We sell reverse-osmosis filter kits that go under the kitchen sink, and we need our own tap for them: a small cold-only drinking-water tap for one hole in the sink or worktop, with a swinging spout and a built-in air gap for the filter's waste water. Plan on 50,000 a year. The hole is the usual 1-1/4 in (31.75 mm), in anything from a 1 mm steel sink to a 55 mm worktop. The foot can be 55 mm across at most. A 180 mm bottle has to stand under the outlet, the outlet should reach at least 100 mm out, and the whole tap stays under 300 mm tall. Fitters use the standard 7/16-24 UNS adapter for the 3/8 in supply tube. Waste arrives in 1/4 in tube and leaves in 3/8 in.

Supply is up to 5 bar. I want 2 L/min with no more than 0.5 bar lost in the tap. The handle goes from shut to full in half a turn or less, stays where it's left, needs 25 N at most at its end, and survives 80 N against either end of its travel. When shut it should look straight, within 5 degrees. The spout swings all the way round and takes 50 N hung on the outlet. Waste runs at up to 0.5 L/min and must fall at least 25.4 mm clear above the overflow openings. If the drain blocks, the water has to show on the worktop. Anything touching drinking water must be lead-free, and a fitter must be able to change the valve from above without taking the tap off.

We're an ordinary tap maker: foundry, presses, machining, tube and sheet work, brazing, polishing and plating in house or nearby, plus plastics and rubber suppliers and the usual catalogue parts.

---

**Three tubes through one hole**

The hole is the tightest limit, so I start there. Three things pass through 31.75 mm: a threaded shank of 11.1 mm, a 1/4 in waste tube and a 3/8 in drain tube. With the shank in the centre, 10.3 mm is left on each side. The drain tube is 9.5 mm before it stretches over a barb, so that layout has almost no play. I move the shank 6 mm to one side and put both barbs on the other, at 7.5 mm out and 7.5 mm either side of the middle. Their 9 mm roots then reach 15.1 mm from the centre, inside the hole's 15.9 mm. Two small pegs beside the shank help to centre the tap.

**Stacking the air gap under the valve**

The waste needs a free fall of 25.4 mm above the overflow openings. These sit in a foot ring 47 mm across and 12 mm high: a 4 mm vent at the front and a 14 x 4 mm slot at the back, with their tops about 8.2 mm above the deck. A bent tube carries the waste up and turns it down over the drain, with its mouth at 36 mm. Its bend tops out at 52 mm. The valve must lie above that, so the valve's barrel starts at 53.7 mm and its axis is at 63.5 mm.

If the drain blocks, water leaves the cup over two sills and runs out through 65 mm2 of openings. At 0.5 L/min that is 8.3 cm3/s through 65 mm2, or 0.13 m/s, which needs only a few millimetres of head.

**Wet core, dry shell**

One brass body could do everything. A slightly barrelled cone of 37.5 to 25 mm and 88 mm tall is about 76 cm3, or 0.6 kg of brass, most of it then bored away, and drinking water and waste would share a wall. I split the jobs instead. A compact brass waterway carries the drinking water, and a zinc shell with walls of about 2 mm gives the outside its shape. No drinking water touches zinc.

The deck clamp must not pull on that shell. The mounting nut at 2 N m gives about 2000 / (0.2 x 11.1) = 900 N. The shank pulls the waterway down onto a post in the foot ring, and the ring's rim stands on the deck. The contact under the waterway's leg is 97 mm2, so the zinc sees 9 MPa there, and an estimated 25 MPa where the ring bends. The shell is only keyed to the ring and drawn down by one set screw.

**The valve and a straight handle**

A rubber washer on a screw must lift a quarter of its port to open fully: 1.5 mm for a 6 mm port, or one and a half turns of a 1 mm thread. The brief allows half a turn. Two lapped ceramic discs open in 90 degrees and have no spring to send the handle back. A silicone washer behind them seals the inlet and presses them together.

The discs should not take the stop load. A 3 mm pin through the stem meets two lugs on the valve housing. With the handle's end 60.5 mm from the axis, 80 N gives 4.8 N m. The stem's 7 mm neck then sees 4840 / 67 = 72 MPa in shear. The housing is tightened to 15 N m, so the stops cannot unscrew it.

The housing's thread stops at any angle, yet the handle must look straight. A 26-tooth spline alone leaves up to 6.9 degrees of error. A five-sided acetal insert between spline and handle gives 5 x 26 = 130 positions, which cuts that to 1.4 degrees.

The housing screws in through the shell's side boss. Its 18.95 mm flange passes a 19.1 mm opening, and the lugs and pin lie inside the 15 mm hexagon, so a deep socket reaches it over the stem with the tap in place.

**The spout**

The spout is 304 stainless tube, 9.5 mm with a 1.2 mm wall, bent through 150 degrees at a 53.5 mm radius. Seal grooves for a 1.5 mm O-ring are 1.2 mm deep, which would cut right through the tube. The grooves therefore go in the waterway's neck, and the plain tube turns in them. A dog-point screw in a shallow groove keeps the spout in. With a thumb over the outlet, 5 bar on 71 mm2 pushes with 35 N, which the screw holds.

Hanging 50 N at 111 mm gives 5.6 N m. The weakest section is the screw's groove, where the tube is 8.5 mm and about 3.5 N m remains: 3500 / 31 = 113 MPa. The groove's sharp corners raise that locally, so the tube is ordered with a yield of at least 350 MPa.

**Making the pieces**

At 50,000 a year, shell, foot ring and lever are zinc die castings, nickel finished. They need even walls, draft and cored hubs. The waterway is a hot forging with round forms and one parting plane, then bored from four sides. Housing, stem and shank are turned, so their seal diameters can be cut true to one axis. Cup, insert, drive disc and spacer are moulded in acetal. The clamp and thrust washers are stamped, the seat washer is moulded silicone, the gasket is die-cut foam, and the waste tube is bent 316 for the brine. Discs, O-rings, stop pin, set screws, circlip, nut, small washer and push-fit adapter are bought.

**Assembly**

The stem goes into the housing from inside and the stop pin locks it there. Drive disc, ceramic discs and seat washer follow. The shank screws into the waterway, the foot ring slides up the shank, and the shell drops over the top. The valve screws in through the boss, then the body screw, insert and lever are fitted. The cup with its waste tube comes up from below and a circlip holds it. Spout and gasket are last. The fitter adds clamp washer, spacer, small washer, nut and adapter.

**Check against the brief**

- Hole and deck: met. The shank takes decks to 65.9 mm with the spacer fitted. On 1 mm the nut starts at 20.6 mm, the thread at 4 mm.
- Foot: met, 47 mm.
- Room under the outlet, reach, height: met, at 209 mm to the tip's lowest edge, 111 mm and 262 mm.
- Tubes and adapter: met by the barbs and the 7/16-24 thread.
- 5 bar: to be tested for leaks.
- Flow: to be tested. The smallest drilling is 3.5 mm, where 2 L/min runs at 3.5 m/s, a velocity head of 0.06 bar. I estimate 0.3 bar in all.
- Handle travel: met, 90 degrees.
- Staying put, and 25 N: to be tested. 25 N gives 1.5 N m at the stem.
- 80 N at the stops: to be tested. The pin is the critical piece, at about 200 MPa in bending. With the handle upright, the push also tips the waterway on its post with 80 N x 93 mm = 7.4 N m, slightly more than the clamp's 7.2 N m, so the shell has to steady its neck. Whether its key and one screw can must be calculated; if not, the post and the waterway's leg on it must grow.
- Straight when shut: met, 1.4 degrees plus about 2.5 degrees of play.
- Swing: met, there is no stop.
- 50 N on the outlet: not shown yet. The tube sees 113 MPa against 350 MPa. Tipping the tap on its rim takes 4.4 N m and the clamp resists with about 15 N m. The waterway on its 16 mm post is closer: 900 N x 8 mm holds 7.2 N m against 5.5 N m. That needs 690 N, and nut friction or creep in the acetal spacer may leave less: the lowest pull must be worked out, and the post and leg widened if it falls short.
- Air gap: met, 27.7 mm above the openings.
- Blocked drain: the water comes out on the deck; the level at 0.5 L/min is to be tested. Open, its 4.4 mm bore takes about 15 mm of head at that flow, of 22 mm up to the sills; this needs a test too.
- Lead-free: missed as listed. The wetted brass pieces are down as CW617N, which holds lead. They must be ordered in CW724R before any tap is sold.
- Valve change from above: to be tested. The wrench reaches the valve with the tap in place, but loosening 15 N m is more than the clamp alone holds at the post, so the fitter must hold the shell by hand. That leaves him 8 N m: before release, the housing needs a lower torque, still above the stops' 4.8 N m, or a holding tool.

Some weak spots stay open. The vent is only 6 mm above the deck, and a code that wants 25.4 mm there is not met. The buyer has yet to say if one applies; then the openings and all above them must rise. Clearances in the drive give about 7 degrees of lost motion at the disc, though the sealing land of about 1.5 mm still covers the ports. There is no flow restrictor, so without a filter ahead of it the tap would run much faster. On decks over about 10 mm the barbs sit inside the hole, so the waste tubes go on before the tap is lowered.

design.py (build123d, millimetres) builds the pieces and their assembly, and ends with product, the parts list, where each made piece names the folder of its shop programs. Its other words: bodies: what moves as one, the first standing still; joins: how the copies of a body hold; joints: a tree, each at 0 in the pose drawn; holds_by: the pair that keeps a setting, or hand, or load; flexible: thin and springy; stops: copies that meet at the end of a range; order: each copy with the way it comes from, and how far; show: about six seconds of the product at work; stands: false if it is held, hung or bolted down; mounted: what a wall, door or bench holds; yearly: how many are made in a year; spec: the ratings, loads, sizes and flows of such a product. Part 1 of 2:

FILE: design.py
"""Drinking water faucet with a quarter-turn ceramic disc valve, a swivel spout and an air gap."""
from functools import cache
from math import radians, tan

from build123d import *

# Heights (_Z) count from the deck, reaches (_X) from the spout's axis, valve levels (_AT) from the housing's shoulder.

WALL, DRAFT, CORE_DRAFT, EDGE_R = 2, 1, 2, 0.5  # die castings
GATE_FLAT = 0.35  # keeps the gate's stub of a moulding off its seat

# Base ring
BASE_D, BASE_H = 47, 12
VENT_D, VENT_MOUTH, VENT_Z = 4, 4.5, 6
OVERFLOW_W = 14  # slot at the back, as high as the vent: the two pass 1 L/min of brine if the drain blocks
SPIGOT_D, SPIGOT_BORE, SPIGOT_H, LEDGE_T, SHELF_T, WINDOW_X = 33.7, 29.7, 8, 2.5, 3, 3.5
POST_D, POST_RIB_L, POST_RIB_W = 16, 27, 3  # the waterway stands on this post, which takes the deck clamp's pull

# Body
FOOT_D, WAIST_D, TOP_D = 37.5, 33.7, 25
WAIST_Z, TOP_Z, VALVE_Z = 56, 100, 63.5
BOSS_D, BOSS_X, BOSS_BLEND, TOP_HOLE = 27, 31, 12, 10.4
PILOT_W, PILOT_H = 19.1, 19.7  # guides the housing sideways only, so that it takes none of the clamp's pull
RECESS_D, RECESS_X = 23, 19  # room for the housing's socket wrench
FOOT_BORE, ROOF_D, SLEEVE_D, SLEEVE_WALL, SLEEVE_Z = 34, 21.5, 14.1, 1.5, 92
KEY_W, KEY_Y, KEY_PLAY = 6, 13.7, 0.2  # rib at the back: keys the body to the base ring and takes its screw
BODY_SCREW_Z, DIMPLE_D, DIMPLE_PILOT, DIMPLE_DROP = 16.5, 3.4, 1.5, 0.3  # the point meets a dimple set low and draws the body down

# Lever
SEAM, HUB_L, HUB_DRAFT, HUB_R = 0.3, 19.5, 0.7, 2
LEVER_L, BLADE_T, BLADE_W, BLADE_R, BLADE_BLEND = 60.5, 5.7, 16.5, 2.3, 10
BLADE_ROOT = [(4, 5.7, 22.5, 6.5), (12, 5.7, 19, 4.2), (20, 5.7, 17, 2.7)]  # radius, thickness, width, corner
HUB_WALL, NAVE_D, NAVE_FROM, RIB_W = 1.3, 15.6, 3, 6
SOCKET_D, SOCKET_DEEP, LEVER_SCREW_AT = 7.05, 17, 14  # cast seat for the stem's tip; its screw comes from below

# Spline insert: its 5 faces against the stem's 26 teeth give 130 settings, so the lever is set upright within 1.4 degrees
INSERT_FACES, INSERT_R, INSERT_CORNER, INSERT_BORE, INSERT_FROM, INSERT_TO, SPLINE_PLAY = 5, 5.6, 2, 8.8, -1.3, 11, 0.06

# Spout
TUBE_D, TUBE_WALL = 9.5, 1.2  # drawn tube, yield 350 MPa or more
BEND_Z, BEND_R, BEND_ANGLE, NOSE_L = 204, 53.5, 150, 22.5
TIP_L, TIP_D = 7.5, 8  # the taper is cut and not swaged, so the bore stays the tube's
FOOT_Z, FOOT_LEAD, SPOUT_SEALS = 77, 0.5, (80, 83.5)  # the plain foot turns in two O-rings that lie in the waterway
KEEPER_Z, KEEPER_W, KEEPER_D, KEY_HOLE = 88, 2.5, 8.5, 3.6  # groove above the seals for a screw that is reached from the back

# Set screws M3: radius and height of the point's corners
GRUB_D, GRUB_CORE, GRUB_PITCH, GRUB_KEY = 3, 2.5, 0.5, 1.5
CONE_L, CONE_POINT = 6, [(0.3, 0), (1.5, 1.2)]  # ISO 4027
DOG_L, DOG_POINT = 4, [(1, 0), (1, 0.75), (1.25, 0.75), (1.5, 1)]  # ISO 4028

# O-rings: bore x cord, greased. All rubber is drawn unsqueezed, and gives about a fifth when fitted
CORD, GLAND, GROOVE_W = 1.5, 1.2, 2
STEM_SEAL_BORE, SPOUT_SEAL_BORE, COLLAR_SEAL_BORE, HOUSING_SEAL_BORE = 6.5, 9, 11, 13.5
SEAL_LEAD, LEAD_ANGLE = 0.45, 30  # each lead opens wider than the ring, which stands 0.3 proud

# Waterway
BARREL_D, BARREL_BACK_X, MOUTH_X, FORGE_R = 19.5, -3.5, 10, 3
NECK_D, NECK_Z, NECK_FIT, NECK_FIT_Z, NECK_BORE, OUTLET_D = 16.2, 97, 14, 91, 9.7, 4
LEG_D, LEG_FLARE, LEG_CORE, LEG_BORE = 14, 2, 10.1, 9
LEG_Z, LEG_THREAD_Z, LEG_CORE_Z, LEG_FLOOR_Z = 31, 46, 48, 54
RISER_D, RISER_X, INLET_D, INLET_X = 3.5, -7.75, 6, -10
CHAMBER_D, CHAMBER_L, LEAD_IN = 16, 4.5, 0.4

# Valve
VALVE_THREAD, VALVE_PITCH, VALVE_CORE = 15, 1, 14  # M15 x 1
SEAT_AT, CAGE_AT, THREAD_AT, RELIEF_AT, LAND_AT, FLANGE_AT, HEX_AT, LUG_AT = -14.5, -14.3, -7.5, -2.8, -0.7, 9, 15, 18.5
CAGE_D, CAGE_BORE, POST_W, FLANGE_D, HEX_AF, LUG_D, FIT = 13.6, 11.2, 8, 18.95, 15, 14.5, 0.05
SEAT_WASHER_D, SEAT_WASHER_BORE, SEAT_WASHER_T, SEAT_SQUEEZE = 11.6, 8.8, 2.5, 0.5  # it grips the cage, and keeps the discs in
DISC_D, FIXED_T, MOVING_T, DRIVE_T, COLLAR_T, THRUST_T = 11, 2, 2.5, 3, 1.5, 0.5
PORT_D, PORT_APEX, EAR_D, EAR_Y, PRONG_L, PRONG_W, PRONG_H, PLAY = 8.4, 1.1, 3, 4.7, 3, 3, 1.5, 0.1
STEM_D, TAB_D, TAB_W, TAB_L, STEM_SEALS, JOURNAL_AT, RUNOUT_D, WAIST_CUT = 9, 7, 3, 2.8, (2, 8), 19.5, 7, 0.3
PIN_D, PIN_L, PIN_PRESS, END_PLAY, TURN = 3, 14, 0.02, 0.3, 90  # ISO 2338 3 x 14
TEETH, MODULE, SPLINE_FROM, SPLINE_L, TOOTH_ROOT, TOOTH_TIP = 26, 0.3, 4, 6.7, 0.7, 0.2  # serration 8.4 x 26

# Shank and deck clamp, for a 1-1/4 in (31.75) hole in a deck up to 63.5 thick
SHANK_D, SHANK_PITCH = 25.4 * 7 / 16, 25.4 / 24  # 7/16-24 UNS
SHANK_X, SHANK_WALL, SHANK_MOUTH, SHANK_CHAMFER = -6, 3, 7.2, 0.8
SHANK_END_Z, SHANK_RUN_Z, SHANK_GRIP_Z, SHANK_SHOULDER_Z, SHANK_SEAL_Z = -104, -4, 28, 44, 51
SHANK_SEAT_D, SHANK_TOP_Z = 9.8, 53.5  # it tightens on a cone under its seal, in the waterway's lead; the tip stays off the floor
CLIP_GROOVE, CLIP_SLOT, CLIP_T, CLIP_B, CLIP_LUG, CLIP_GAP, CLIP_HOLE = 10.5, 1.1, 1, 1.8, 3.3, 2.4, 1.5  # DIN 471 11 x 1
SHANK_HOLE, DECK_T = 11.5, 25  # the clamp stands as on a deck of this thickness
GASKET_D, GASKET_BORE, GASKET_T, GASKET_SQUEEZE = 42, 30.4, 2, 0.6
LIP_D, LIP_Z = 31, 0.2  # the gasket is stretched over this lip of the cup
PEG_D, PEG_HOLE, PEGS = 3, 4.4, [(SHANK_X, 12.5), (SHANK_X, -12.5)]  # with the barbs they centre the faucet; on a steel sink they pass the clamp washer
CLAMP_T = 3
CLAMP_HALF = [(-25, 25, 24), (21, 25, 6), (21, 13, 3), (0.5, 13, 5)]  # corners of the horseshoe: x, y, radius
CLAMP_OUTLINE = [(x, -y, r) for x, y, r in CLAMP_HALF] + [(5, 0, 6)] + CLAMP_HALF[::-1]
SPACER_D, SPACER_L, WASHER_D, WASHER_T, NUT_AF, NUT_T = 17, 15, 19, 1.6, 17.5, 9.5
ADAPTER_D, ADAPTER_L, ADAPTER_THREAD, SUPPLY_D, SUPPLY_DEEP = 19, 35, 9, 9.53, 18  # 3/8 in push-fit
ADAPTER_SEAL_T, ADAPTER_SQUEEZE = 2, 0.4

# Air gap
CUP_D, BASIN_D, CUP_WALL, CUP_BOSS_WALL, NOTCH_W, SILL_Z = 42.4, 38, 2, 1.5, 24, 6.5  # a gutter round the basin leaves the vent clear
BARB_X, BARB_Y, BARB_ROOT_D, BARB_ROOT_Z, BARB_END_Z, BARB_RIDGE = 7.5, 7.5, 9, -4, -16, 0.25
BRINE_BARB, BRINE_BORE, DRAIN_BARB, DRAIN_BORE = 4.5, 2.6, 6.6, 4.4  # for 1/4 in and 3/8 in tube
J_D, J_WALL, J_FOOT_Z, J_BEND_Z, J_MOUTH_Z = 4, 0.5, -2, 42.5, 36
J_SEAL_D, J_SEAL_L, J_SEAL_Z, J_SOCKET_Z = 7, 5, 3, 9  # silicone tube 4 x 7, squeezed like the O-rings

# Levels that follow
FIXED_AT = SEAT_AT + SEAT_WASHER_T - SEAT_SQUEEZE
MOVING_AT = FIXED_AT + FIXED_T
DRIVE_AT = MOVING_AT + MOVING_T
COLLAR_AT = DRIVE_AT + DRIVE_T
THRUST_AT = COLLAR_AT + COLLAR_T
CEILING_AT = THRUST_AT + THRUST_T
PIN_AT = HEX_AT + END_PLAY + PIN_D / 2
LEVER_AT = BOSS_X + SEAM - MOUTH_X
SPLINE_AT = LEVER_AT + SPLINE_FROM
STEM_END_AT = LEVER_AT + SOCKET_DEEP
SPLINE_D = MODULE * (TEETH + 2)
ROOF_Z = TOP_Z - WALL
SHANK_BORE = SHANK_D - 2 * SHANK_WALL
SHELF_Z = BASE_H + SPIGOT_H - SHELF_T
COLLAR_Z = SHELF_Z - END_PLAY
CUP_Z = GASKET_T - GASKET_SQUEEZE
CUP_RIM_Z = BASE_H - LEDGE_T
CLIP_Z = CUP_Z - CLIP_SLOT - END_PLAY
DIMPLE_Y = KEY_Y - KEY_PLAY
SPACER_Z = -DECK_T - CLAMP_T - SPACER_L
DECK = ADAPTER_L - ADAPTER_THREAD - SHANK_END_Z  # the deck's top, over the lowest point
SLOPE, CORE_SLOPE, LEAD_SLOPE = (tan(radians(angle)) for angle in (DRAFT, CORE_DRAFT, LEAD_ANGLE))
LEAD_L = SEAL_LEAD / LEAD_SLOPE
SHANK_SEAT_Z, SHANK_PLUG_Z = (LEG_CORE_Z + LEAD_L + (LEG_BORE - d) / 2 / LEAD_SLOPE for d in (SHANK_SEAT_D, LEG_BORE - FIT))

UP = (Align.CENTER, Align.CENTER, Align.MIN)
DOWN = (Align.CENTER, Align.CENTER, Align.MAX)
BOSS = Plane((0, 0, VALVE_Z), x_dir=(0, 0, 1), z_dir=(1, 0, 0))
VALVE = BOSS.offset(MOUTH_X)
BACK = Plane((0, 0, 0), x_dir=(-1, 0, 0), z_dir=(0, 1, 0))
NOSE = Pos(0, -BEND_R, BEND_Z) * Rot(BEND_ANGLE, 0, 0) * Pos(0, BEND_R, NOSE_L - TIP_L)


def spline_points(play=0.0):
    """The corners of the serration between stem and insert."""
    flank = [Vector(SPLINE_D / 2 - 2.25 * MODULE + play, TOOTH_ROOT / 2 + play), Vector(SPLINE_D / 2 + play, TOOTH_TIP / 2 + play)]
    tooth = [Vector(p.X, -p.Y) for p in flank] + flank[::-1]
    return [tuple(p.rotate(Axis.Z, k * 360 / TEETH))[:2] for k in range(TEETH) for p in tooth]


def ring(outer, bore, thick):
    with BuildPart() as part:
        Cylinder(outer / 2, thick, align=UP)
        Hole(bore / 2)
    return part.part


def gate_flat(diameter, z=0):
    """The plane that cuts a flat for the gate on the +x side of a round moulding."""
    return Plane((diameter / 2 - GATE_FLAT, 0, z), z_dir=(1, 0, SLOPE))


@cache
def body_outside():
    with BuildPart() as part:
        with BuildSketch(Plane.XZ):
            with BuildLine():
                Polyline((-FOOT_D / 2, BASE_H), (0, BASE_H), (0, TOP_Z), (-TOP_D / 2, TOP_Z))
                ThreePointArc((-TOP_D / 2, TOP_Z), (-WAIST_D / 2, WAIST_Z), (-FOOT_D / 2, BASE_H))
            make_face()
        revolve(axis=Axis.Z)
        with BuildSketch(BOSS):
            Circle(BOSS_D / 2)
        extrude(amount=BOSS_X)
        fillet(part.edges().filter_by(GeomType.BSPLINE), BOSS_BLEND)
        fillet(part.faces().sort_by(Axis.Z)[-1].edges(), EDGE_R)
        chamfer(part.faces().sort_by(Axis.X)[-1].edges(), SEAM / 2)
    return part.part


@cache
def body_room():
    """The hollow of the body, with the sleeve for the waterway's neck and the key for the base ring."""
    deep = ROOF_Z - SLEEVE_Z
    mouth = SLEEVE_D / 2 + deep * CORE_SLOPE
    with BuildPart() as part:
        with BuildSketch(Plane.XZ) as half:
            with BuildLine():
                wall = ThreePointArc((FOOT_BORE / 2, BASE_H + LEAD_IN), (WAIST_D / 2 - WALL, WAIST_Z), (ROOF_D / 2, ROOF_Z))
                Polyline(wall @ 1, (mouth + SLEEVE_WALL + deep * SLOPE, ROOF_Z), (mouth + SLEEVE_WALL, SLEEVE_Z), (mouth, SLEEVE_Z),
                         (SLEEVE_D / 2, ROOF_Z), (0, ROOF_Z), (0, BASE_H), (FOOT_BORE / 2 + LEAD_IN, BASE_H), wall @ 0)
            make_face()
            fillet([v for v in half.vertices() if v.Y > WAIST_Z and v.X > 0], EDGE_R)
        revolve(axis=Axis.Z)
        with BuildSketch(Plane.XY.offset(BASE_H)):
            with Locations((0, KEY_Y + KEY_W / 2)):
                RectangleRounded(KEY_W, KEY_W, 2 * EDGE_R)
        extrude(amount=SLEEVE_Z - BASE_H, taper=-DRAFT, mode=Mode.SUBTRACT)
    return part.part


def boss_recess():
    with BuildPart() as part:
        with BuildSketch(BOSS.offset(BOSS_X)):
            Circle(RECESS_D / 2)
        extrude(amount=RECESS_X - BOSS_X, taper=CORE_DRAFT)
        fillet(part.faces().sort_by(Axis.X)[0].edges(), EDGE_R)
    return part.part


def boss_pilot():
    with BuildPart() as part:
        with BuildSketch(VALVE.offset(-LEAD_IN)):
            SlotOverall(PILOT_H, PILOT_W)
        extrude(amount=RECESS_X - MOUTH_X + LEAD_IN, taper=-DRAFT)
    return part.part


def make_body():
    with BuildPart() as part:
        add(body_outside())
        add([body_room(), boss_recess(), boss_pilot()], mode=Mode.SUBTRACT)
        with Locations((0, 0, ROOF_Z)):
            Cylinder(TOP_HOLE / 2, WALL, align=UP, mode=Mode.SUBTRACT)
        with BuildSketch(BACK.offset(NECK_D / 2)):  # holes for the body's screw, and for the key of the spout's
            with Locations((0, BODY_SCREW_Z)):
                Circle(GRUB_D / 2)
            with Locations((0, KEEPER_Z)):
                Circle(KEY_HOLE / 2)
        extrude(amount=FOOT_D / 2, mode=Mode.SUBTRACT)
    return part.part


@cache
def base_room():
    """The hollow of the base ring, with a window in its shelf for the J-tube and a hole in its post for the shank"""
    r, bore, tall, rise, slope = BASE_D / 2 - WALL, SPIGOT_BORE / 2, LEDGE_T + SPIGOT_H, LEG_Z - SHELF_Z, 1.5 * SLOPE
    with BuildPart() as part:
        with Locations((0, 0, CUP_RIM_Z)):  # window
            Cone(bore, bore - tall * slope, tall, align=UP)
        split(bisect_by=Plane((WINDOW_X, 0, SHELF_Z), z_dir=(1, 0, -CORE_SLOPE)))
        with BuildSketch(Plane.XZ) as half:
            Polygon((0, 0), (r, 0), (r - CUP_RIM_Z * SLOPE, CUP_RIM_Z), (bore, CUP_RIM_Z), (bore - (tall - SHELF_T) * slope, SHELF_Z), (0, SHELF_Z), align=None)
            fillet([v for v in half.vertices() if v.X > bore and v.Y > 0 or v.X > 0 and v.Y > CUP_RIM_Z], EDGE_R)
        revolve(axis=Axis.Z)
        with BuildSketch(Plane.XY.offset(CUP_RIM_Z)):  # wall behind the key
            with Locations((0, DIMPLE_Y + KEY_W / 2)):
                RectangleRounded(KEY_W + 2 * WALL, KEY_W + 2 * LEDGE_T, WALL)
        extrude(amount=tall, taper=-CORE_DRAFT, mode=Mode.SUBTRACT)
        with Locations((SHANK_X, 0, SHELF_Z)):
            Cone(SHANK_HOLE / 2 + rise * slope, SHANK_HOLE / 2, rise, align=UP)
    return part.part


def overflow_slot():
    with BuildPart() as part:
        with BuildSketch(BACK.offset(BASIN_D / 2)):
            with Locations((0, VENT_Z)):
                SlotOverall(OVERFLOW_W, VENT_D)
        extrude(amount=BASE_D, taper=-CORE_DRAFT)
    return part.part


def base_casting():
    r, top = BASE_D / 2, BASE_H + SPIGOT_H
    with BuildPart() as part:
        with BuildSketch(Plane.XZ) as half:
            Polygon((0, 0), (r, 0), (r - BASE_H * SLOPE, BASE_H), (SPIGOT_D / 2, BASE_H), (SPIGOT_D / 2 - 1.5 * SPIGOT_H * SLOPE, top), (0, top), align=None)
            fillet([v for v in half.vertices() if v.X > 0], EDGE_R)
        revolve(axis=Axis.Z)
        with BuildSketch(Plane.XY.offset(LEG_Z)) as plan:  # post and ribs
            with Locations((SHANK_X, 0)):
                Circle(POST_D / 2)
                SlotOverall(POST_RIB_L, POST_RIB_W, rotation=90)
            fillet([v for v in plan.vertices() if abs(v.Y) < POST_D / 2], WALL)
        extrude(amount=top - LEG_Z, taper=-DRAFT)
        fillet(part.faces().filter_by(Plane.XY).sort_by(Axis.Z)[-2].inner_wires().edges(), EDGE_R)
        with BuildSketch(Plane.XY.offset(BASE_H)):  # groove for the body's key
            with Locations((0, DIMPLE_Y + KEY_W / 2)):
                RectangleRounded(KEY_W + 2 * KEY_PLAY, KEY_W, 2 * EDGE_R)
        extrude(amount=SPIGOT_H, taper=-DRAFT, mode=Mode.SUBTRACT)
        add([base_room(), overflow_slot()], mode=Mode.SUBTRACT)
    return part.part


def make_base_ring():
    with BuildPart() as part:
        add(base_casting())
        with Locations(Plane.XZ * Pos(0, VENT_Z, BASE_D / 2 - VENT_Z * SLOPE)):
            CounterSinkHole(VENT_D / 2, VENT_MOUTH / 2, 2 * WALL, 90)
        with Locations(BACK * Pos(0, BODY_SCREW_Z - DIMPLE_DROP, DIMPLE_Y)):
            CounterSinkHole(DIMPLE_PILOT / 2, DIMPLE_D / 2, KEY_W, 90)
    return part.part


def insert_outside(play=0.0):
    with BuildPart() as part:
        for at in (INSERT_FROM, INSERT_TO + play):
            with BuildSketch(Plane.XY.offset(at)) as plan:
                RegularPolygon(INSERT_R + play - (at - INSERT_FROM) * SLOPE, INSERT_FACES, major_radius=False, rotation=180)
                fillet(plan.vertices(), INSERT_CORNER)
        loft()
        fillet(part.faces().sort_by(Axis.Z)[-1].edges(), EDGE_R)
    return part.part


def make_spline_insert():
    skirt = SPLINE_FROM - INSERT_FROM
    with BuildPart() as part:
        add(insert_outside())
        with BuildSketch():
            Polygon(*spline_points(SPLINE_PLAY), align=None)
        extrude(amount=INSERT_TO, mode=Mode.SUBTRACT)
        with Locations((0, 0, INSERT_FROM)):
            Cone(INSERT_BORE / 2, INSERT_BORE / 2 - skirt * SLOPE, skirt, align=UP, mode=Mode.SUBTRACT)
    return part.part


def lever_pocket():
    """The hub is cored round the nave, but for a rib that takes the set screw"""
    r, deep, slope = BOSS_D / 2 - HUB_WALL, HUB_L - WALL, 1.5 * SLOPE
    with BuildPart() as part:
        with BuildSketch(Plane.XZ):
            Polygon((0, 0), (r, 0), (r - deep * slope, deep), (NAVE_D / 2 + (deep - NAVE_FROM) * slope, deep), (NAVE_D / 2, NAVE_FROM), (0, NAVE_FROM), align=None)
        revolve(axis=Axis.Z)
        with BuildSketch(Plane.YZ):
            Polygon((-RIB_W / 2, NAVE_FROM), (RIB_W / 2, NAVE_FROM), (RIB_W / 2 + deep * slope, HUB_L), (-RIB_W / 2 - deep * slope, HUB_L), align=None)
        extrude(amount=-BOSS_D, mode=Mode.SUBTRACT)
        fillet([e for e in part.edges() if e.center().Z > NAVE_FROM + 1 and e.geom_type != GeomType.LINE or e.center().Z > deep - 0.1], EDGE_R)
    return part.part


@cache
def lever_casting():
    """The hub lies along z and the blade along x; both run on past the outer face and are cut there."""
    blade = [(28 + k * (LEVER_L - 28) / 4, BLADE_T, BLADE_W, BLADE_R) for k in range(5)]
    grow, pocket, socket = tan(radians(HUB_DRAFT)), lever_pocket(), insert_outside(SPLINE_PLAY)
    with BuildPart() as part:
        for radius, thick, wide, corner in BLADE_ROOT + blade:
            with BuildSketch(Plane.YZ.offset(radius)):
                with Locations((0, HUB_L - thick)):
                    RectangleRounded(wide, thick + BLADE_W, corner, align=(Align.CENTER, Align.MIN))
        loft()
        with Locations((0, 0, -HUB_L)):
            Cone(BOSS_D / 2 - HUB_L * grow, BOSS_D / 2 + 3 * HUB_L * grow, 4 * HUB_L, rotation=(0, 0, 180), align=UP)
        fillet(part.edges(Select.NEW), BLADE_BLEND)
        split(bisect_by=Plane.XY.offset(HUB_L), keep=Keep.BOTTOM)
        split(bisect_by=Plane.XY, keep=Keep.TOP)
        fillet(part.faces().sort_by(Axis.Z)[-1].edges().sort_by(Axis.X)[:-1], HUB_R)
        fillet(part.faces().sort_by(Axis.X)[-1].edges(), EDGE_R)
        chamfer(part.faces().sort_by(Axis.Z)[0].edges(), SEAM / 2)
        add([pocket, socket], mode=Mode.SUBTRACT)
        Cone(SOCKET_D / 2 + SOCKET_DEEP * SLOPE, SOCKET_D / 2, SOCKET_DEEP, align=UP, mode=Mode.SUBTRACT)
    return part.part


def make_lever():
    with BuildPart() as part:
        add(lever_casting())
        with BuildSketch(Plane.YZ):
            with Locations((0, LEVER_SCREW_AT)):
                Circle(GRUB_D / 2)
        extrude(amount=-BOSS_D, mode=Mode.SUBTRACT)
    return part.part

def make_spout():
    r, bore = TUBE_D / 2, TUBE_D / 2 - TUBE_WALL
    with BuildPart() as part:
        with BuildLine(Plane.YZ):
            Line((0, FOOT_Z), (0, BEND_Z))
            bend = CenterArc((-BEND_R, BEND_Z), BEND_R, 0, BEND_ANGLE)
            PolarLine(bend @ 1, NOSE_L - TIP_L, BEND_ANGLE + 90)
        with BuildSketch(Plane.XY.offset(FOOT_Z)):
            Circle(r)
            Circle(bore, mode=Mode.SUBTRACT)
        sweep()
        with BuildSketch(Plane.XZ):  # lead for the seals and groove for the screw
            Polygon((r - FOOT_LEAD, FOOT_Z), (r + FOOT_LEAD, FOOT_Z), (r + FOOT_LEAD, FOOT_Z + 2 * FOOT_LEAD / LEAD_SLOPE), align=None)
            with Locations((KEEPER_D / 2, KEEPER_Z)):
                Rectangle(TUBE_WALL, KEEPER_W, align=(Align.MIN, Align.CENTER))
        revolve(axis=Axis.Z, mode=Mode.SUBTRACT)
        with Locations(NOSE):  # tapered tip
            Cone(r, TIP_D / 2, TIP_L, align=UP)
            Cylinder(bore, TIP_L, align=UP, mode=Mode.SUBTRACT)
    return part.part


@cache
def waterway_forging(stock=0.0):
    with BuildPart() as part:
        with BuildSketch(Plane.XY.offset(VALVE_Z)) as half:
            with BuildLine():
                back = CenterArc((BARREL_BACK_X, 0), BARREL_D / 2, 90, 90)
                Polyline(back @ 1, (MOUTH_X + NECK_D, 0), (MOUTH_X + NECK_D, BARREL_D / 2), back @ 0)
            make_face()
        revolve(axis=Axis(BOSS.origin, BOSS.z_dir))
        with Locations((0, 0, VALVE_Z)):
            Cylinder(NECK_D / 2, NECK_Z + stock - VALVE_Z, align=UP)
        fillet(part.edges(Select.NEW), FORGE_R / 2)
        with BuildSketch(Plane.XY.offset(VALVE_Z)):
            with Locations((SHANK_X, 0)):
                Circle(LEG_D / 2)
        extrude(amount=LEG_Z - stock - VALVE_Z, taper=-LEG_FLARE)
        fillet(part.edges(Select.NEW), FORGE_R)
        split(bisect_by=VALVE.offset(stock), keep=Keep.BOTTOM)
    return part.part


def make_waterway():
    with BuildPart() as part:
        add(waterway_forging())
        with BuildSketch(Plane(VALVE.origin, x_dir=(1, 0, 0), z_dir=(0, -1, 0))):  # valve port
            Polygon((0, 0), (0, CHAMBER_D / 2 + SEAL_LEAD), (-LEAD_L, CHAMBER_D / 2), (RELIEF_AT, CHAMBER_D / 2), (RELIEF_AT, VALVE_THREAD / 2),
                    (THREAD_AT, VALVE_THREAD / 2), (THREAD_AT, CHAMBER_D / 2), (THREAD_AT - CHAMBER_L, CHAMBER_D / 2),
                    (THREAD_AT - CHAMBER_L, VALVE_CORE / 2), (SEAT_AT, VALVE_CORE / 2), (SEAT_AT, INLET_D / 2),
                    (INLET_X - MOUTH_X, INLET_D / 2), (INLET_X - MOUTH_X, 0), align=None)
        revolve(axis=Axis(BOSS.origin, BOSS.z_dir), mode=Mode.SUBTRACT)
        with BuildSketch(Plane.XZ):  # outlet, spout socket with its seal grooves, and the neck's fit
            Polygon((0, VALVE_Z), (OUTLET_D / 2, VALVE_Z), (OUTLET_D / 2, FOOT_Z), (NECK_BORE / 2, FOOT_Z),
                    (NECK_BORE / 2, NECK_Z - LEAD_L), (NECK_BORE / 2 + SEAL_LEAD, NECK_Z), (0, NECK_Z), align=None)
            with Locations(*[(0, z) for z in SPOUT_SEALS]):
                Rectangle(TUBE_D / 2 + GLAND, GROOVE_W, align=(Align.MIN, Align.CENTER))
            with Locations((NECK_FIT / 2, NECK_FIT_Z)):
                Rectangle(NECK_D, NECK_D, align=Align.MIN)
        revolve(axis=Axis.Z, mode=Mode.SUBTRACT)
        with Locations(BACK * Pos(0, KEEPER_Z)):  # for the spout's screw
            Cylinder(GRUB_D / 2, NECK_D, align=UP, mode=Mode.SUBTRACT)
        with Locations((SHANK_X, 0, LEG_Z)):  # shank port; the seal clears the thread
            Cylinder(SHANK_D / 2, LEG_THREAD_Z - LEG_Z, align=UP, mode=Mode.SUBTRACT)
            Cylinder(LEG_CORE / 2, LEG_CORE_Z - LEG_Z, align=UP, mode=Mode.SUBTRACT)
            Cylinder(LEG_BORE / 2, LEG_FLOOR_Z - LEG_Z, align=UP, mode=Mode.SUBTRACT)
        with Locations((SHANK_X, 0, LEG_CORE_Z)):
            Cone(LEG_BORE / 2 + SEAL_LEAD, LEG_BORE / 2, LEAD_L, align=UP, mode=Mode.SUBTRACT)
        with Locations((RISER_X, 0, LEG_FLOOR_Z)):  # riser behind the seat
            Cylinder(RISER_D / 2, VALVE_Z - LEG_FLOOR_Z, align=UP, mode=Mode.SUBTRACT)
    return part.part


def make_valve_housing():
    flange, root, land = FLANGE_D / 2, CHAMBER_D / 2 - GLAND, CHAMBER_D / 2 - FIT
    with BuildPart() as part:
        with BuildSketch(Plane.XZ):
            Polygon((CAGE_BORE / 2, CAGE_AT), (CAGE_D / 2, CAGE_AT), (CAGE_D / 2, THREAD_AT), (VALVE_THREAD / 2, THREAD_AT + 0.8),
                    (VALVE_THREAD / 2, RELIEF_AT), (root, RELIEF_AT), (root, LAND_AT), (land, LAND_AT), (land, 0),
                    (flange - LEAD_IN, 0), (flange, LEAD_IN), (flange, FLANGE_AT), (LUG_D / 2, FLANGE_AT), (LUG_D / 2, LUG_AT), (STEM_D / 2, LUG_AT),
                    (STEM_D / 2, CEILING_AT + LEAD_L), (STEM_D / 2 + SEAL_LEAD, CEILING_AT), (CAGE_BORE / 2, CEILING_AT), align=None)
        revolve(axis=Axis.Z)
        with BuildSketch(Plane.XY.offset(FLANGE_AT)):
            RegularPolygon(HEX_AF / 2, 6, major_radius=False)
            Circle(STEM_D / 2, mode=Mode.SUBTRACT)
        extrude(amount=HEX_AT - FLANGE_AT)
        with BuildSketch(Plane.XY.offset(HEX_AT)):  # the stop pin's quarter turn leaves two lugs
            with PolarLocations(0, 2):
                with Locations((-PIN_D / 2, -PIN_D / 2)):
                    Rectangle(LUG_D, LUG_D, align=Align.MIN)
        extrude(amount=LUG_AT - HEX_AT, mode=Mode.SUBTRACT)
        with BuildSketch(Plane.XY.offset(MOVING_AT)):  # windows
            with PolarLocations(POST_W / 2, 2):
                Rectangle(CAGE_D, CAGE_D, align=(Align.MIN, Align.CENTER))
        extrude(amount=THREAD_AT - MOVING_AT, mode=Mode.SUBTRACT)
        with Locations((0, 0, CAGE_AT)), PolarLocations(EAR_Y, 2, 90):  # grooves for the fixed disc's ears; the wall stays shut round the seat washer
            Cylinder(EAR_D / 2, MOVING_AT + END_PLAY - CAGE_AT, align=UP, mode=Mode.SUBTRACT)
    return part.part


def make_stem():
    r, root, half = (STEM_D - FIT) / 2, STEM_D / 2 - GLAND, GROOVE_W / 2
    grooves = [p for at in STEM_SEALS for p in ((r, at - half), (root, at - half), (root, at + half), (r, at + half))]
    tip, screw = RUNOUT_D / 2, LEVER_AT + LEVER_SCREW_AT
    waist = [(tip, screw - half), (tip - WAIST_CUT, screw - half), (tip - WAIST_CUT, screw + half), (tip, screw + half)]
    with BuildPart() as part:
        with BuildSketch(Plane.XZ):
            Polygon((0, COLLAR_AT), (DISC_D / 2, COLLAR_AT), (DISC_D / 2, THRUST_AT), (r, THRUST_AT), *grooves, (r, JOURNAL_AT),
                    (tip, JOURNAL_AT + r - tip), *waist, (tip, STEM_END_AT - LEAD_IN), (tip - LEAD_IN, STEM_END_AT), (0, STEM_END_AT), align=None)
        revolve(axis=Axis.Z)
        with BuildSketch(Plane.XY.offset(SPLINE_AT)):
            Polygon(*spline_points(), align=None)
        extrude(amount=SPLINE_L)
        with BuildSketch(Plane.XY.offset(COLLAR_AT)):
            Circle(TAB_D / 2)
            Rectangle(TAB_W, TAB_D + 1, mode=Mode.INTERSECT)
        extrude(amount=-TAB_L)
        with Locations(Plane.YZ * Pos(0, PIN_AT)):
            Cylinder((PIN_D - PIN_PRESS) / 2, 2 * STEM_D, mode=Mode.SUBTRACT)
    return part.part


def make_drive_disc():
    with BuildPart() as part:
        with BuildSketch():
            Circle(DISC_D / 2 - PLAY)
        extrude(amount=DRIVE_T, taper=DRAFT)
        split(bisect_by=gate_flat(DISC_D - 2 * PLAY), keep=Keep.BOTTOM)
        with BuildSketch():
            Circle(TAB_D / 2 + PLAY)
            Rectangle(TAB_W + 2 * PLAY, DISC_D, mode=Mode.INTERSECT)
        extrude(amount=DRIVE_T, mode=Mode.SUBTRACT)
        with PolarLocations(DISC_D / 2 - PRONG_L + PLAY, 2):
            Box(PRONG_L - GATE_FLAT - 3 * PLAY, PRONG_W - 2 * PLAY, PRONG_H, align=(Align.MIN, Align.CENTER, Align.MAX))
    return part.part


def wedges(start_angle):
    """Two opposite right-angled wedges that point at the axis: the ports, and the waist of the moving disc."""
    with BuildSketch() as sketch:
        with PolarLocations(PORT_APEX, 2, start_angle):
            Polygon((0, 0), (DISC_D, -DISC_D), (DISC_D, DISC_D), align=None)
    return sketch.sketch


def make_fixed_disc():
    ports = wedges(0)
    with BuildPart() as part:
        with BuildSketch():
            Circle(DISC_D / 2)
            with PolarLocations(EAR_Y, 2, 90):
                Circle((EAR_D - PLAY) / 2)
        extrude(amount=FIXED_T)
        with BuildSketch():
            add(ports)
            Circle(PORT_D / 2, mode=Mode.INTERSECT)
        extrude(amount=FIXED_T, mode=Mode.SUBTRACT)
    return part.part


def make_moving_disc():
    waist = wedges(90)
    with BuildPart() as part:
        with BuildSketch():
            Circle(DISC_D / 2)
            add(waist, mode=Mode.SUBTRACT)
        extrude(amount=MOVING_T)
        with Locations((0, 0, MOVING_T)), PolarLocations(DISC_D / 2 - PRONG_L, 2):
            Box(PRONG_L, PRONG_W, PRONG_H + PLAY, align=(Align.MIN, Align.CENTER, Align.MAX), mode=Mode.SUBTRACT)
    return part.part


def make_seat_washer():
    with BuildPart() as part:
        with BuildSketch():
            Circle(SEAT_WASHER_D / 2)
            with PolarLocations(EAR_Y, 2, 90):  # these fill the cage's grooves
                Circle(EAR_D / 2)
            Circle(SEAT_WASHER_BORE / 2, mode=Mode.SUBTRACT)
        extrude(amount=SEAT_WASHER_T)
    return part.part


def make_thrust_washer():
    return ring(DISC_D, STEM_D + PLAY, THRUST_T)


def make_shank():
    r, seat, plug, root, half = SHANK_D / 2, SHANK_SEAT_D / 2, (LEG_BORE - FIT) / 2, LEG_BORE / 2 - GLAND, GROOVE_W / 2
    with BuildPart() as part:
        with BuildSketch(Plane.XZ):
            Polygon((SHANK_BORE / 2, SHANK_END_Z + SHANK_CHAMFER), (SHANK_BORE / 2 + SHANK_CHAMFER, SHANK_END_Z),
                    (r - SHANK_CHAMFER, SHANK_END_Z), (r, SHANK_END_Z + SHANK_CHAMFER),
                    (r, CLIP_Z), (CLIP_GROOVE / 2, CLIP_Z), (CLIP_GROOVE / 2, CLIP_Z + CLIP_SLOT), (r, CLIP_Z + CLIP_SLOT), (r, SHANK_SHOULDER_Z - r + seat),
                    (seat, SHANK_SHOULDER_Z), (seat, SHANK_SEAT_Z), (plug, SHANK_PLUG_Z),
                    (plug, SHANK_SEAL_Z - half), (root, SHANK_SEAL_Z - half), (root, SHANK_SEAL_Z + half),
                    (plug, SHANK_SEAL_Z + half), (plug, SHANK_TOP_Z - 0.3), (plug - 0.3, SHANK_TOP_Z), (SHANK_MOUTH / 2, SHANK_TOP_Z),
                    (SHANK_BORE / 2, SHANK_TOP_Z - (SHANK_MOUTH - SHANK_BORE) / 2), align=None)
        revolve(axis=Axis.Z)
    return part.part


def barb(outer):
    """A barbed tail under the cup, on a root that stops the tube."""
    r, middle = outer / 2, (BARB_ROOT_Z + BARB_END_Z) / 2
    with BuildPart() as part:
        with BuildSketch(Plane.XZ):
            Polygon((0, BARB_END_Z), (r - 0.1, BARB_END_Z), (r + BARB_RIDGE, BARB_END_Z + 3), (r, BARB_END_Z + 3.3), (r, middle), (r + BARB_RIDGE, middle + 3),
                    (r, middle + 3.3), (r + 0.05, BARB_ROOT_Z), (BARB_ROOT_D / 2 - 0.1, BARB_ROOT_Z), (BARB_ROOT_D / 2, CUP_Z), (0, CUP_Z), align=None)
        revolve(axis=Axis.Z)
    return part.part


def make_air_gap_cup():
    floor_z, tall = CUP_Z + CUP_WALL, COLLAR_Z - CUP_Z
    r, basin, lip, socket, gland = CUP_D / 2, BASIN_D / 2, LIP_D / 2, J_D / 2 + GLAND, SHANK_D / 2 + GLAND
    lean, rise = (CUP_RIM_Z - floor_z) * SLOPE, tall * SLOPE
    brine, drain = barb(BRINE_BARB), barb(DRAIN_BARB)
    with BuildPart() as part:
        with BuildSketch(Plane.XZ) as half:
            Polygon((0, CUP_Z), (lip - CUP_BOSS_WALL, CUP_Z), (lip - CUP_BOSS_WALL, LIP_Z), (lip, LIP_Z), (lip, CUP_Z), (r, CUP_Z),
                    (r - CUP_WALL * SLOPE, floor_z), (basin, floor_z), (basin - lean, CUP_RIM_Z), (basin - CUP_WALL + lean, CUP_RIM_Z),
                    (basin - CUP_WALL, floor_z), (0, floor_z), align=None)
            fillet([v for v in half.vertices() if lip < v.X <= basin], EDGE_R)
        revolve(axis=Axis.Z)
        split(bisect_by=gate_flat(CUP_D, CUP_Z), keep=Keep.BOTTOM)
        with BuildSketch(Plane.XZ):  # the basin overflows at the front and the back
            with Locations((0, SILL_Z)):
                Trapezoid(NOTCH_W, BASE_H, 93, align=(Align.CENTER, Align.MIN))
        extrude(amount=r, both=True, mode=Mode.SUBTRACT)
        with Locations((SHANK_X, 0, CUP_Z)):  # collar, sealed to the shank by an O-ring under the base ring's shelf
            Cone(gland + CUP_BOSS_WALL + rise, gland + CUP_BOSS_WALL, tall, align=UP)
            Cone(SHANK_HOLE / 2, SHANK_HOLE / 2 + rise, tall, align=UP, mode=Mode.SUBTRACT)
        with Locations((SHANK_X, 0, COLLAR_Z)):
            Cylinder(gland, GROOVE_W, align=DOWN, mode=Mode.SUBTRACT)
        with BuildSketch(Plane.XY.offset(BARB_ROOT_Z)):
            with Locations(*PEGS):
                Circle(PEG_D / 2 - PLAY)
        extrude(amount=CUP_Z - BARB_ROOT_Z, taper=-DRAFT)
        with Locations((BARB_X, BARB_Y)):  # brine inlet, with the socket for the J-tube
            add(brine)
            with Locations((0, 0, CUP_Z)):
                Cone(socket + CUP_BOSS_WALL + lean, socket + CUP_BOSS_WALL, J_SOCKET_Z - CUP_Z, align=UP)
            with Locations((0, 0, J_SEAL_Z)):
                Cylinder(socket, tall, align=UP, mode=Mode.SUBTRACT)
            with Locations((0, 0, J_FOOT_Z)):
                Cone(J_D / 2 + PLAY, J_D / 2 + 2 * PLAY, J_SEAL_Z - J_FOOT_Z, align=UP, mode=Mode.SUBTRACT)
                Cone(BRINE_BORE / 2, BRINE_BORE / 2 - 0.22, J_FOOT_Z - BARB_END_Z, align=DOWN, mode=Mode.SUBTRACT)
        with Locations((BARB_X, -BARB_Y)):  # drain, with a funnel
            add(drain)
            with Locations((0, 0, BARB_ROOT_Z)):
                Cone(DRAIN_BORE / 2, DRAIN_BARB / 2 + 0.4, floor_z - BARB_ROOT_Z, align=UP, mode=Mode.SUBTRACT)
                Cone(DRAIN_BORE / 2 + 0.12, DRAIN_BORE / 2, BARB_ROOT_Z - BARB_END_Z, align=DOWN, mode=Mode.SUBTRACT)
        fillet([e for e in part.edges().filter_by(GeomType.CIRCLE) if e.radius < r / 2 and abs(e.center().Z - floor_z) < 0.01], EDGE_R)
    return part.part


def make_j_tube():
    with BuildPart() as part:
        with BuildLine(Plane.YZ):
            Line((BARB_Y, J_FOOT_Z), (BARB_Y, J_BEND_Z))
            CenterArc((0, J_BEND_Z), BARB_Y, 0, 180)
            Line((-BARB_Y, J_BEND_Z), (-BARB_Y, J_MOUTH_Z))
        with BuildSketch(Plane.XY.offset(J_FOOT_Z)):
            with Locations((0, BARB_Y)):
                Circle(J_D / 2)
                Circle(J_D / 2 - J_WALL, mode=Mode.SUBTRACT)
        sweep()
    return part.part


def make_deck_gasket():
    return ring(GASKET_D, GASKET_BORE, GASKET_T)


def make_clamp_washer():
    with BuildPart() as part:
        with BuildSketch() as plan:
            Polygon(*[corner[:2] for corner in CLAMP_OUTLINE], align=None)
            for x, y, radius in CLAMP_OUTLINE:
                fillet(plan.vertices().sort_by_distance((x, y, 0))[0], radius)
            with Locations((SHANK_X, 0)):
                Circle(SHANK_HOLE / 2, mode=Mode.SUBTRACT)
            with Locations(*PEGS):
                Circle(PEG_HOLE / 2, mode=Mode.SUBTRACT)
        extrude(amount=CLAMP_T)
    return part.part


def make_spacer():
    with BuildPart() as part:
        Cone(SPACER_D / 2, SPACER_D / 2 - SPACER_L * SLOPE * 0.6, SPACER_L, align=UP)
        Cone(SHANK_HOLE / 2 + SPACER_L * SLOPE * 0.6, SHANK_HOLE / 2, SPACER_L, align=UP, mode=Mode.SUBTRACT)
    return part.part


# Bought parts
def make_o_ring(bore):
    with BuildPart() as part:
        Torus((bore + CORD) / 2, CORD / 2)
    return part.part


def make_j_tube_seal():
    return ring(J_SEAL_D, J_D, J_SEAL_L)


def make_circlip():
    inner = CLIP_GROOVE / 2
    with BuildPart() as part:
        with BuildSketch():
            with Locations((0, 0.2 * CLIP_B)):
                Circle(inner + 0.8 * CLIP_B)
            Rectangle(CLIP_GAP + 4 * CLIP_HOLE, inner + CLIP_LUG, align=(Align.CENTER, Align.MAX))
            Circle(inner + CLIP_LUG, mode=Mode.INTERSECT)
            Circle(inner, mode=Mode.SUBTRACT)
            Rectangle(CLIP_GAP, CLIP_GROOVE, align=(Align.CENTER, Align.MAX), mode=Mode.SUBTRACT)
            with Locations((0, -inner - CLIP_LUG / 3)), GridLocations(CLIP_GAP + 2 * CLIP_HOLE, 0, 2, 1):
                Circle(CLIP_HOLE / 2, mode=Mode.SUBTRACT)
        extrude(amount=CLIP_T)
    return part.part


def make_stop_pin():
    with BuildPart() as part:
        Cylinder(PIN_D / 2, PIN_L, align=UP)
        chamfer(part.edges().filter_by(GeomType.CIRCLE), PIN_D / 10)
    return part.part


def make_set_screw(length, point):
    with BuildPart() as part:
        with BuildSketch(Plane.XZ):
            Polygon((0, 0), *point, (GRUB_D / 2, length), (0, length), align=None)
        revolve(axis=Axis.Z)
        with BuildSketch(Plane.XY.offset(length)):
            RegularPolygon(GRUB_KEY / 2, 6, major_radius=False)
        extrude(amount=-GRUB_KEY, mode=Mode.SUBTRACT)
    return part.part


def make_nut():
    with BuildPart() as part:
        with BuildSketch():
            RegularPolygon(NUT_AF / 2, 6, major_radius=False)
            Circle(SHANK_D / 2, mode=Mode.SUBTRACT)
        extrude(amount=NUT_T)
    return part.part


def make_small_washer():
    return ring(WASHER_D, SHANK_HOLE, WASHER_T)


def make_adapter():
    with BuildPart() as part:
        Cylinder(ADAPTER_D / 2, ADAPTER_L, align=DOWN)
        chamfer(part.edges().filter_by(GeomType.CIRCLE), 1.5)
        Cylinder(SHANK_D / 2, ADAPTER_THREAD + ADAPTER_SEAL_T - ADAPTER_SQUEEZE, align=DOWN, mode=Mode.SUBTRACT)
        Hole(SHANK_BORE / 2)
        with Locations((0, 0, -ADAPTER_L)):
            Cylinder(SUPPLY_D / 2, SUPPLY_DEEP, align=UP, mode=Mode.SUBTRACT)
    return part.part


def make_adapter_seal():
    return ring(SHANK_D - PLAY, SHANK_BORE, ADAPTER_SEAL_T)

if __name__ == "__main__":
    deck = Pos(0, 0, DECK)
    valve, shank = deck * VALVE.location, deck * Pos(SHANK_X, 0, 0)
    spout_seal, stem_seal, cone_screw = make_o_ring(SPOUT_SEAL_BORE), make_o_ring(STEM_SEAL_BORE), make_set_screw(CONE_L, CONE_POINT)
    assembly = Compound(children=[
        deck * make_body(),  # Body-1
        deck * make_base_ring(),  # Base ring-1
        deck * BACK.location * Pos(0, BODY_SCREW_Z, DIMPLE_Y - DIMPLE_D / 2 + DIMPLE_DROP + CONE_POINT[0][0]) * cone_screw,  # Body screw-1
        valve * Pos(0, 0, LEVER_AT) * make_lever(),  # Lever-1
        valve * Pos(0, 0, LEVER_AT) * make_spline_insert(),  # Spline insert-1
        valve * Pos(WAIST_CUT - RUNOUT_D / 2, 0, LEVER_AT + LEVER_SCREW_AT) * Rot(0, -90, 0) * cone_screw,  # Lever screw-1
        deck * make_spout(),  # Spout-1
        *[deck * Pos(0, 0, z) * spout_seal for z in SPOUT_SEALS],  # Spout O-ring
        deck * BACK.location * Pos(0, KEEPER_Z, KEEPER_D / 2 + PLAY) * make_set_screw(DOG_L, DOG_POINT),  # Spout screw-1
        deck * make_waterway(),  # Waterway-1
        valve * make_valve_housing(),  # Valve housing-1
        valve * Pos(0, 0, (RELIEF_AT + LAND_AT) / 2) * make_o_ring(HOUSING_SEAL_BORE),  # Housing O-ring-1
        valve * make_stem(),  # Stem-1
        *[valve * Pos(0, 0, at) * stem_seal for at in STEM_SEALS],  # Stem O-ring
        valve * Pos(-PIN_L / 2, 0, PIN_AT) * Rot(0, 90, 0) * make_stop_pin(),  # Stop pin-1
        valve * Pos(0, 0, THRUST_AT) * make_thrust_washer(),  # Thrust washer-1
        valve * Pos(0, 0, DRIVE_AT) * make_drive_disc(),  # Drive disc-1
        valve * Pos(0, 0, MOVING_AT) * make_moving_disc(),  # Moving disc-1
        valve * Pos(0, 0, FIXED_AT) * make_fixed_disc(),  # Fixed disc-1
        valve * Pos(0, 0, SEAT_AT - SEAT_SQUEEZE / 2) * make_seat_washer(),  # Seat washer-1
        shank * make_shank(),  # Shank-1
        shank * Pos(0, 0, SHANK_SEAL_Z) * stem_seal,  # Shank O-ring-1
        deck * make_air_gap_cup(),  # Air gap cup-1
        shank * Pos(0, 0, COLLAR_Z - GROOVE_W + CORD / 2) * make_o_ring(COLLAR_SEAL_BORE),  # Collar O-ring-1
        deck * Pos(BARB_X, 0, 0) * make_j_tube(),  # J-tube-1
        deck * Pos(BARB_X, BARB_Y, J_SEAL_Z) * make_j_tube_seal(),  # J-tube seal-1
        shank * Pos(0, 0, CLIP_Z + CLIP_SLOT - CLIP_T) * make_circlip(),  # Circlip-1
        deck * make_deck_gasket(),  # Deck gasket-1
        deck * Pos(0, 0, -DECK_T - CLAMP_T) * make_clamp_washer(),  # Clamp washer-1
        shank * Pos(0, 0, SPACER_Z) * make_spacer(),  # Spacer-1
        shank * Pos(0, 0, SPACER_Z - WASHER_T) * make_small_washer(),  # Small washer-1
        shank * Pos(0, 0, SPACER_Z - WASHER_T - NUT_T) * make_nut(),  # Mounting nut-1
        shank * Pos(0, 0, SHANK_END_Z + ADAPTER_THREAD) * make_adapter(),  # Push-fit adapter-1
        shank * Pos(0, 0, SHANK_END_Z + ADAPTER_SQUEEZE - ADAPTER_SEAL_T) * make_adapter_seal(),  # Adapter seal-1
    ])


def thread(male, d, pitch, start, end):
    return {"male": male, "d": d, "pitch": pitch, "from": start, "to": end}


def step(copies, way, travel):
    return {"put": copies.split(", "), "from": way, "travel": travel}


ABOVE, BELOW, RIGHT, LEFT, BEHIND = [0, 0, 1], [0, 0, -1], [1, 0, 0], [-1, 0, 0], [0, 1, 0]
POTABLE_BRASS = "lead-free brass CW724R"  # what is ordered for all wetted brass: lead 0.1% at most, yield 300 MPa or more
BRASS = "brass CW617N"
NICKEL = "brushed nickel"
EPDM = {"material": "rubber EPDM", "finish": "black rubber"}
STAINLESS = {"material": "stainless steel 304", "finish": "stainless steel"}
CONE_SCREW = {"bought": f"set screw ISO 4027 M{GRUB_D} x {CONE_L}, cone point, stainless", "grams": 0.2, **STAINLESS,
              "threads": [thread(True, GRUB_D, GRUB_PITCH, [0, 0, CONE_POINT[-1][1]], [0, 0, CONE_L])]}
ADAPTER = "faucet adapter 7/16-24 UNS to 3/8 in push-fit, with sealing washer, 10 bar"
ALUMINA = {"material": "alumina ceramic", "finish": "white ceramic", "grams": 0.6}

product = {
    "name": "Drinking water faucet with air gap",
    "yearly": 50000,
    "pieces": {
        "Body": {"folder": "body", "material": "zinc", "finish": NICKEL},
        "Base ring": {"folder": "base_ring", "material": "zinc", "finish": NICKEL},
        "Lever": {"folder": "lever", "material": "zinc", "finish": NICKEL},
        "Spout": {"folder": "spout", "material": "stainless steel 304", "finish": NICKEL},
        "Spline insert": {"folder": "spline_insert", "material": "acetal (POM)", "finish": "white plastic"},
        "Waterway": {"folder": "waterway", "material": BRASS, "finish": "brass", "threads": [
            thread(False, VALVE_THREAD, VALVE_PITCH, [MOUTH_X + RELIEF_AT, 0, VALVE_Z], [MOUTH_X + THREAD_AT, 0, VALVE_Z]),
            thread(False, SHANK_D, SHANK_PITCH, [SHANK_X, 0, LEG_Z], [SHANK_X, 0, LEG_THREAD_Z])]},
        "Valve housing": {"folder": "valve_housing", "material": BRASS, "finish": "brass", "threads": [
            thread(True, VALVE_THREAD, VALVE_PITCH, [0, 0, THREAD_AT], [0, 0, RELIEF_AT])]},
        "Stem": {"folder": "stem", "material": BRASS, "finish": "brass"},
        "Shank": {"folder": "shank", "material": BRASS, "finish": "brass", "threads": [
            thread(True, SHANK_D, SHANK_PITCH, [0, 0, SHANK_END_Z], [0, 0, SHANK_RUN_Z]),
            thread(True, SHANK_D, SHANK_PITCH, [0, 0, SHANK_SHOULDER_Z], [0, 0, SHANK_GRIP_Z])]},
        "Thrust washer": {"folder": "thrust_washer", **STAINLESS},
        "Drive disc": {"folder": "drive_disc", "material": "acetal (POM)", "finish": "white plastic"},
        "Seat washer": {"folder": "seat_washer", "material": "silicone", "finish": "red rubber"},
        "Air gap cup": {"folder": "air_gap_cup", "material": "acetal (POM)", "finish": "black plastic"},
        "J-tube": {"folder": "j_tube", "material": "stainless steel 316", "finish": "stainless steel"},
        "Deck gasket": {"folder": "deck_gasket", "material": "foam", "finish": "black rubber"},  # closed-cell EPDM
        "Clamp washer": {"folder": "clamp_washer", "material": "galvanised steel DX51D", "finish": "zinc steel"},
        "Spacer": {"folder": "spacer", "material": "acetal (POM)", "finish": "black plastic"},
        "Fixed disc": {"bought": "lapped ceramic tap disc 11 mm, two ports", **ALUMINA},
        "Moving disc": {"bought": "lapped ceramic tap disc 11 mm, two lobes", **ALUMINA},
        "Spout O-ring": {"bought": f"ORING {SPOUT_SEAL_BORE}x{CORD}", **EPDM},
        "Shank O-ring": {"bought": f"ORING {STEM_SEAL_BORE}x{CORD}", **EPDM},
        "Collar O-ring": {"bought": f"ORING {COLLAR_SEAL_BORE}x{CORD}", **EPDM},
        "Stem O-ring": {"bought": f"ORING {STEM_SEAL_BORE}x{CORD}", **EPDM},
        "Housing O-ring": {"bought": f"ORING {HOUSING_SEAL_BORE}x{CORD}", **EPDM},
        "J-tube seal": {"bought": f"silicone tube {J_D} x {J_SEAL_D}, cut {J_SEAL_L} long", "material": "silicone", "finish": "white rubber", "grams": 0.15},
        "Stop pin": {"bought": f"ISO2338 {PIN_D}x{PIN_L}", "material": "stainless steel 303", "finish": "stainless steel"},
        "Lever screw": CONE_SCREW,
        "Body screw": CONE_SCREW,
